**Background**

Builders of machine frames and guards use aluminium profiles on a 40 mm grid. Brackets are often added after the frame is closed and the profile ends are covered. They need an M8 slot nut (T-nut) that goes in through the slot's mouth, waits where it is put, and takes a bracket screw.

**Goals**

- Go in through the mouth at any point of a finished frame, and come out again for reuse.
- Stay put in an upright profile, resisting at least five times its own weight, yet slide along with less than 5 N.
- Let a screw be started with a 10 N push without the nut turning with it.
- Take 20 N m on a class 8.8 screw, and a working pull of 5 kN out of the slot.
- Works cost of 1.20 euros or less.

**Constraints**

- Slot I8: mouth 8.0 to 8.2 mm; lips 4.5 mm thick; 7.5 to 8.0 mm from the lips' underside to the floor, 7.75 nominal. Under the lips the slot is 20 mm wide, with walls upright for about 2 mm, then narrowing at 45 degrees to a floor about 8 mm wide. The aluminium yields at about 200 MPa.
- Thread M8 x 1.25, 6H, to ISO 965, right hand.
- At most 25 mm along the slot, because bracket holes can be 25 mm apart.
- Nothing may stand in the mouth so far that it touches the bracket.
- Dry indoor use, handled with bare fingers, no maintenance.
- 1,000,000 a year.
- The maker is a turning and milling shop. Its machines work on one piece a cycle, it has no transfer line, and its saw can't cut off pieces as short as 25 mm.

The designer's answer:

**Getting past the lips**

The nut must be wider than the 8.2 mm mouth when it works and narrower when it goes in. One way is a narrow head that drops in and turns a quarter. At the smallest mouth such a head can be 8 mm wide at most, and an M8 thread is 8 mm across its roots, so no wall is left beside it. The other way is to lay the nut along the slot, put one long edge in first and roll it level. Then the nut can be much wider than the mouth, so I choose rolling.

A rectangular bar won't do. At 13 mm wide and 6.6 mm deep under the lips, its back corners would sit where the sloping walls leave only about 10.8 mm. The section therefore tapers: two convex flanks of 20 mm radius run from the wide edges up to a narrow back. Over its rounded edges it is 13 mm wide. The curve also lets the flank slide past one lip while the opposite edge passes under the other.

On the mouth side I add a step, 7.8 mm wide and 0.7 mm high. It centres the thread, and over 22 mm of length it lets the nut turn by only about 1 degree (0.4 mm of play in 22). Without it the nut could swing by about 20 degrees in the 20 mm space. The step is far lower than the 4.5 mm lips, so it can't reach the bracket.

The step must pass under a lip during the roll, and this sets the height. The whole body is 7.3 mm high, so with its back on the floor there is 0.45 mm over the step in a nominal slot and 0.2 mm in the shallowest. Anything that presses on the floor must therefore retreat flush with the back. I estimate a little over 0.1 mm to spare all round in the nominal slot, and much less at the tightest mouth and depth together. Samples must confirm that.

**Staying where it is pushed**

Once seated, the back is 6.6 mm above the shoulders and the floor is at 7.75 mm, which leaves 1.15 mm to bridge. A leaf spring on the back could do it, but it needs a stamping tool and a fastening, and its ends can snag during the roll. A bought spring plunger adds a threaded sleeve to pay for. A loose 5 mm ball on a coil spring, in a pocket drilled in the body, needs neither. The ball is a stock size in 420 stainless steel.

The ball stands 1.72 mm out when free, so a nominal floor presses it in by 0.57 mm. With the deepest slot and the body's own tolerances about 0.1 mm remains, so the ball still reaches.

The spring is 0.45 mm wire in 301 stainless, 4.7 mm outside, with two active coils and a free length of 5.6 mm. Its rate is Gd⁴/(8D³n) = 70,000 × 0.45⁴/(8 × 4.25³ × 2), or about 2.3 N/mm. Fitted at 4.24 mm it gives 3.2 N; with the ball flush, at 2.52 mm, it gives 7.2 N. Its solid length is 2.25 mm, so the coils are still open when the ball is flush. The shear stress there is 8FD/(πd³), about 850 MPa, which is high but acceptable for hard wire that is rarely worked: about half its tensile strength of some 2,000 MPa is allowed.

In the nominal slot the ball presses with 4.5 N. With a friction coefficient of 0.15 at both ball and shoulders, that holds 4.5 × 0.15 × 2 = 1.35 N. The nut weighs 8.4 g, or 0.08 N.

Starting the screw is the harder case, because the push acts against the spring. I put the thread 6.4 mm from one end and the ball 17 mm from that same end. A push tips the threaded end down to the floor, while the far end stays on the lips with its step in the mouth. The ball then presses with about 5.1 N, so the far end holds until 5.1 × 17/6.4, or about 13.5 N.

**Carrying the screw**

I size for 25 N m, to allow for a heavy hand. With a torque factor of 0.2, the screw tension is 25/(0.2 × 0.008) = 15.6 kN. Oil can lower the factor to about 0.16, and then 20 N m already pulls this hard.

The nut is a short beam across the mouth. Half the load acts at each lip, about 2.7 mm outside the mean line of the thread: 7,800 × 2.7 = 21,000 N mm. Counting only the metal next to the thread, 2.4 mm in front and 4.05 mm behind, the section modulus is 6.45 × 7.3²/6 = 57 mm³, and the stress is about 370 MPa. That rules out mild steel bar at about 300 MPa, and zinc casting too. Cold-drawn C45 with a yield of at least 500 MPa carries it.

The thread is wider than the back, so it breaks out into the sloping flanks. A 90 degree countersink, run 4.8 mm across the nut, clears the ragged part turns there. Leaving out one pitch for incomplete turns, the full thread is about 3.4 mm long at the flanks and 4.6 mm on average. Its shear area is about π × 8 × 4.6 × 0.8 = 92 mm², which gives 170 MPa at 15.6 kN. It would yield at about 27 kN, above the screw's own yield of about 23 kN.

The shoulders bear on about 1.9 mm of each lip. Over 21.7 mm of length that is 84 mm² and an average of 186 MPa at 15.6 kN, close to what the aluminium takes. But the thread is near one end. If only the 12.5 mm centred on it carries the load, the pressure is about 320 MPa, so the lips may dent there.

**A million bodies from one bar section**

The cost aim rules out milling the flanks and step on each nut. Bar is cold drawn to the finished section instead, with a radius at every corner of the profile, and each nut needs only its ends and holes. The saw can't cut such short pieces, so a bar-fed lathe parts them off. The mill then drills, countersinks both sides, taps and makes the pocket in one clamping. All the holes are parallel for that reason. I estimate 0.8 minutes a nut for both machines, or 13,300 machine hours a year. That is the price of having no transfer line.

The blanks are tumbled, which leaves about 0.15 mm of radius on the end edges for bare fingers, then zinc plated, clear passivated and oiled.

The pocket is 5.1 mm across and 6.5 mm deep, with a flat floor for the spring and 0.8 mm of steel below. The body itself keeps the ball in. A hollow punch sinks a ring 5.7 mm across and 0.3 mm deep round the pocket and drives two lips inward, leaving an opening of 4.75 mm. The punch's shoulder stops on the back, so the bar's height doesn't change the depth. The lips lie ahead of and behind the ball, where the back is high; at the sides the flanks fall away. They meet the ball at 18 degrees, which won't wedge below a friction coefficient of about 0.33. Staking needs soft metal, so the body is not hardened.

Assembly follows from this: body in a nest with its back up, spring in, ball in and pressed below the rim, then stake. Each ball is pressed flush and released, and its projection is measured.

**Against the brief**

- In and out through the mouth: fits on paper; to be tested, above all at 8.0 mm mouth and 7.5 mm depth. The bar's drawing tolerance must first be worked out for that slot. A slot floor only 7 mm wide would stop it.
- Holding five times its weight: about sixteen times by calculation in the nominal slot, and over ten in the deepest. Sliding under 5 N: about 1.4 N expected. Both depend on friction, so to be tested.
- Starting the screw at 10 N: met by calculation, at about 13.5 N in the nominal slot and 12 N in the deepest. The threaded end does drop, tilting the nut by 3 to 4 degrees.
- 20 N m: the nut's average stresses are within yield even at 25 N m (about 460 of 500 MPa when oiled). The rim of the thread will probably yield locally at 25 N m, and the lips may dent beside the thread even at 20 N m: about 260 MPa dry and 320 MPa oiled, against 200 MPa. The short end must grow by the 3 mm that the brief leaves, with a stiffer spring for the 10 N start. Oiled, that still gives about 220 MPa, so the load's spread along the lips must be worked out; to be tested.
- 5 kN pull: the lips bend at about 2,500 × 4.9/(22 × 4.5²/6) = 165 MPa, so the profile governs, not the nut. If only 12.5 mm carries, it is 290 MPa, above yield; the longer end would bring about 195 MPa. To be tested.
- Length up to 25 mm: met, 22 mm. At holes 25 mm apart two long ends must not face each other, as they need 31.2 mm.
- Thread M8 6H: to be cut with room for the zinc, and gauged on plated samples. Engagement is only about 0.6 of the diameter, because the slot limits the height.
- Clear of the bracket: met, 0.7 mm of step in 4.5 mm lips.
- Dry indoor use: the zinc suits it, but not wet rooms. Nothing needs maintenance.
- 1,000,000 a year: not shown; the maker must confirm 13,300 free machine hours.
- 1.20 euros: not costed; machine rates and prices for bar, spring, ball and plating are needed before release. The drawn section, single clamping, stock ball and staked rim serve it.

The user must also choose a screw that stops short of the slot's floor. A jammed ball means a new nut.

design.py (build123d, millimetres) builds the pieces and their assembly, and ends with product, the parts list, where each made piece names the folder of its shop programs. Its other words: bodies: what moves as one, the first standing still; joints: a tree, each at 0 in the pose drawn; stops: copies that meet at the end of a range; springs: their two ends; order: each copy with the way it comes from, and how far; show: about six seconds of the product at work; stands: false if it is held, hung or bolted down; mounted: what a wall, door or bench holds; set: formed after fitting; part_of: the larger machine; yearly: how many are made in a year; spec: the ratings, loads, sizes and flows of such a product.

FILE: design.py
"""M8 self-aligning roll-in T-nut with a sprung ball, for aluminium profiles with slot I8."""
from math import radians, sqrt, tan

from build123d import *


# Drawn section; slot I8 has a mouth of 8.2, lips 4.5 thick, 7.75 of room under them and a floor about 8 wide.
# The section rolls in with over 0.1 to spare all round, and still clears a mouth of 8 with 7.5 of room.
LENGTH = 22
HEIGHT = 7.3
BASE_W = 13.6  # to the sharp corners of the flanks; 13 over their radii
BACK_W = 4
STEP_W = 7.8
STEP_H = 0.7
FLANK_R = 20
BACK_R = 1.2
EDGE_R = 0.5
STEP_R = 0.2
END_R = 0.15  # left by tumbling

# Thread M8 x 1.25 - 6H, ISO 965
THREAD_D = 8
THREAD_PITCH = 1.25
THREAD_Y = 6.4
MOUTH_D = 8.2  # a 90 degree countersink, drawn across the back to reach both flanks
MOUTH_RUN = 4.8
LEAD_IN_D = 8.4  # countersink on the step side

# Ball, ISO 3290, in its pocket
BALL_D = 5
BALL_Y = 17
POCKET_D = 5.1
FLOOR_Z = 0.8

# Stake: a hollow punch with a 45 degree inner cone sinks a ring round the pocket and drives the rim inward.
# Its shoulder stops on the back, so the bar's height doesn't alter the depth.
# Two thirds of the ring's metal fill the lips; the rest spreads into the back.
STAKE_D = 5.7
STAKE_DEPTH = 0.3
LIP_ARC = 90  # one lip ahead of the ball and one behind it; the flanks leave a gap at each side
LIP_D = 4.75  # +-0.1; keeps the ball in, and meets it at 18 degrees, too steep to wedge when oiled
LIP_ANGLE = 25  # underside, from the pocket's wall
LIP_H = (POCKET_D - LIP_D) / 2 / tan(radians(LIP_ANGLE))
BALL_Z = HEIGHT - sqrt(BALL_D**2 - LIP_D**2) / 2
STROKE = BALL_Z + BALL_D / 2 - HEIGHT

# Spring: it keeps the step in the slot's mouth when the screw is started with a push of 10 N.
# 3 to 4 N at rest and 7 to 8 N with the ball flush
WIRE_D = 0.45
SPRING_D = 4.7
SPRING_COILS = 2
SPRING_FREE = 5.6
NEST = sqrt((BALL_D + WIRE_D) ** 2 - (SPRING_D - WIRE_D) ** 2) / 2  # ball's centre over the end coil's
SPRING_TOP = BALL_Z - NEST + WIRE_D / 2
SPRING_FITTED = SPRING_TOP - FLOOR_Z
SPRING_SOLID = (SPRING_COILS + 3) * WIRE_D  # closed ends, not ground


def section():
    """The drawn bar: step, shoulders, two convex flanks and the flat back."""
    with BuildSketch() as bar:
        with BuildLine():
            Polyline((0, 0), (STEP_W / 2, 0), (STEP_W / 2, STEP_H), (BASE_W / 2, STEP_H))
            RadiusArc((BASE_W / 2, STEP_H), (BACK_W / 2, HEIGHT), -FLANK_R)
            Line((BACK_W / 2, HEIGHT), (0, HEIGHT))
            mirror(about=Plane.YZ)
        make_face()
        for width, radius in ((BACK_W, BACK_R), (BASE_W, EDGE_R), (STEP_W, STEP_R)):
            fillet([v for v in bar.vertices() if abs(abs(v.X) - width / 2) < 1e-6], radius)
    return bar.sketch


def make_body(staked=True):
    """The nut; with staked=False, as it is before the ball goes in."""
    with BuildPart() as body:
        with BuildSketch(Plane.XZ):
            add(section())
        extrude(amount=-LENGTH)
        fillet(body.faces().filter_by(Plane.XZ).edges(), END_R)

        # Thread, with the screw's lead-in on the step side
        with Locations(Plane((0, THREAD_Y, 0), z_dir=(0, 0, -1))):
            CounterSinkHole(THREAD_D / 2, LEAD_IN_D / 2, counter_sink_angle=90)

        # Chamfer of the thread's mouth in the back and flanks
        with BuildSketch(Plane.XY.offset(HEIGHT)):
            with Locations((0, THREAD_Y)):
                SlotCenterToCenter(MOUTH_RUN, MOUTH_D)
        extrude(amount=-HEIGHT / 2, taper=45, mode=Mode.SUBTRACT)

        # Ball pocket, with a flat floor for the spring
        with Locations((0, BALL_Y, HEIGHT)):
            Hole(POCKET_D / 2, HEIGHT - FLOOR_Z)

        # The punch's ring, and the two lips that it drives in over the ball
        if staked:
            pocket_axis = Axis((0, BALL_Y, 0), (0, 0, 1))
            with BuildSketch(Plane.XZ.offset(-BALL_Y)):
                Polygon((STAKE_D / 2, HEIGHT - STAKE_DEPTH), (STAKE_D / 2, HEIGHT),
                        (STAKE_D / 2 - STAKE_DEPTH, HEIGHT), align=None)
            revolve(axis=pocket_axis, mode=Mode.SUBTRACT)
            for side in (90, 270):
                with BuildSketch(Pos(Y=BALL_Y) * Rot(Z=side - LIP_ARC / 2) * Plane.XZ.location):
                    Polygon((POCKET_D / 2, HEIGHT - LIP_H), (POCKET_D / 2, HEIGHT), (LIP_D / 2, HEIGHT), align=None)
                revolve(axis=pocket_axis, revolution_arc=LIP_ARC)
    return body.part


def make_ball():
    with BuildPart() as ball:
        Sphere(BALL_D / 2)
    return ball.part


def make_spring():
    with BuildPart() as spring:
        with BuildSketch():
            Circle(SPRING_D / 2)
            Circle(SPRING_D / 2 - WIRE_D, mode=Mode.SUBTRACT)
        extrude(amount=SPRING_FITTED)
    return spring.part


if __name__ == "__main__":
    assembly = Compound(children=[
        Location((0, 0, 0)) * make_body(),  # Body-1
        Location((0, BALL_Y, FLOOR_Z)) * make_spring(),  # Spring-1
        Location((0, BALL_Y, BALL_Z)) * make_ball(),  # Ball-1
    ])

product = {
    "name": "M8 roll-in T-nut with ball spring",
    "yearly": 1000000,
    "pieces": {
        # Cold drawn, with a yield of 500 MPa or more, and not hardened; the zinc is clear passivated and oiled
        "Body": {"folder": "body", "material": "steel C45", "finish": "zinc steel", "set": True,
                 "threads": [{"male": False, "d": THREAD_D, "pitch": THREAD_PITCH,
                              "from": [0, THREAD_Y, 0], "to": [0, THREAD_Y, HEIGHT]}]},
        "Spring": {"folder": "spring", "material": "stainless spring steel 301", "finish": "stainless steel"},
        "Ball": {"bought": f"BALL {BALL_D}", "material": "stainless steel 420", "finish": "polished stainless steel"},
    },
    "bodies": {"nut": ["Body-1", "Spring-1"], "ball": ["Ball-1"]},
    # The slot's floor presses the ball flush at most; a point can push it 0.3 further, until the spring is solid
    "joints": [{"name": "press", "type": "slide", "on": "nut", "moves": "ball",
                "at": [0, BALL_Y, BALL_Z], "axis": [0, 0, -1], "range": [0, SPRING_FITTED - SPRING_SOLID]}],
    "stops": [{"joint": "press", "at": 0, "between": ["Ball-1", "Body-1"]}],
    "springs": [{"copy": "Spring-1", "from": ["nut", [0, BALL_Y, FLOOR_Z]], "to": ["ball", [0, BALL_Y, SPRING_TOP]]}],
    "order": [
        {"put": ["Body-1"]},
        {"put": ["Spring-1"], "from": [0, 0, 1], "travel": 10},
        {"put": ["Ball-1"], "from": [0, 0, 1], "travel": 10},  # then the body is staked over it
    ],
    "show": [
        {"move": {"press": STROKE}, "seconds": 1.5},
        {"move": {"press": 0}, "seconds": 1},
        {"move": {"press": STROKE}, "seconds": 1.5},
        {"move": {"press": 0}, "seconds": 1},
    ],
    "part_of": "aluminium profile frame",
    "stands": False,
    "mounted": ["Body-1"],  # its screw draws the shoulders against the slot's lips
    "spec": {
        "size": [LENGTH, 13, round(HEIGHT + STROKE, 1)],
        "grams": 8.4,
        "loads": [
            {"on": "Body-1", "newtons": 5000, "way": [0, 0, -1], "at": [0, THREAD_Y, HEIGHT / 2]},  # working pull
            {"on": "Body-1", "newtons": 15600, "way": [0, 0, -1], "at": [0, THREAD_Y, HEIGHT / 2]},  # screw at 25 N m
        ],
        "mates": [["Body-1", "M8"], ["Body-1", "slot nut I8"]],
    },
}
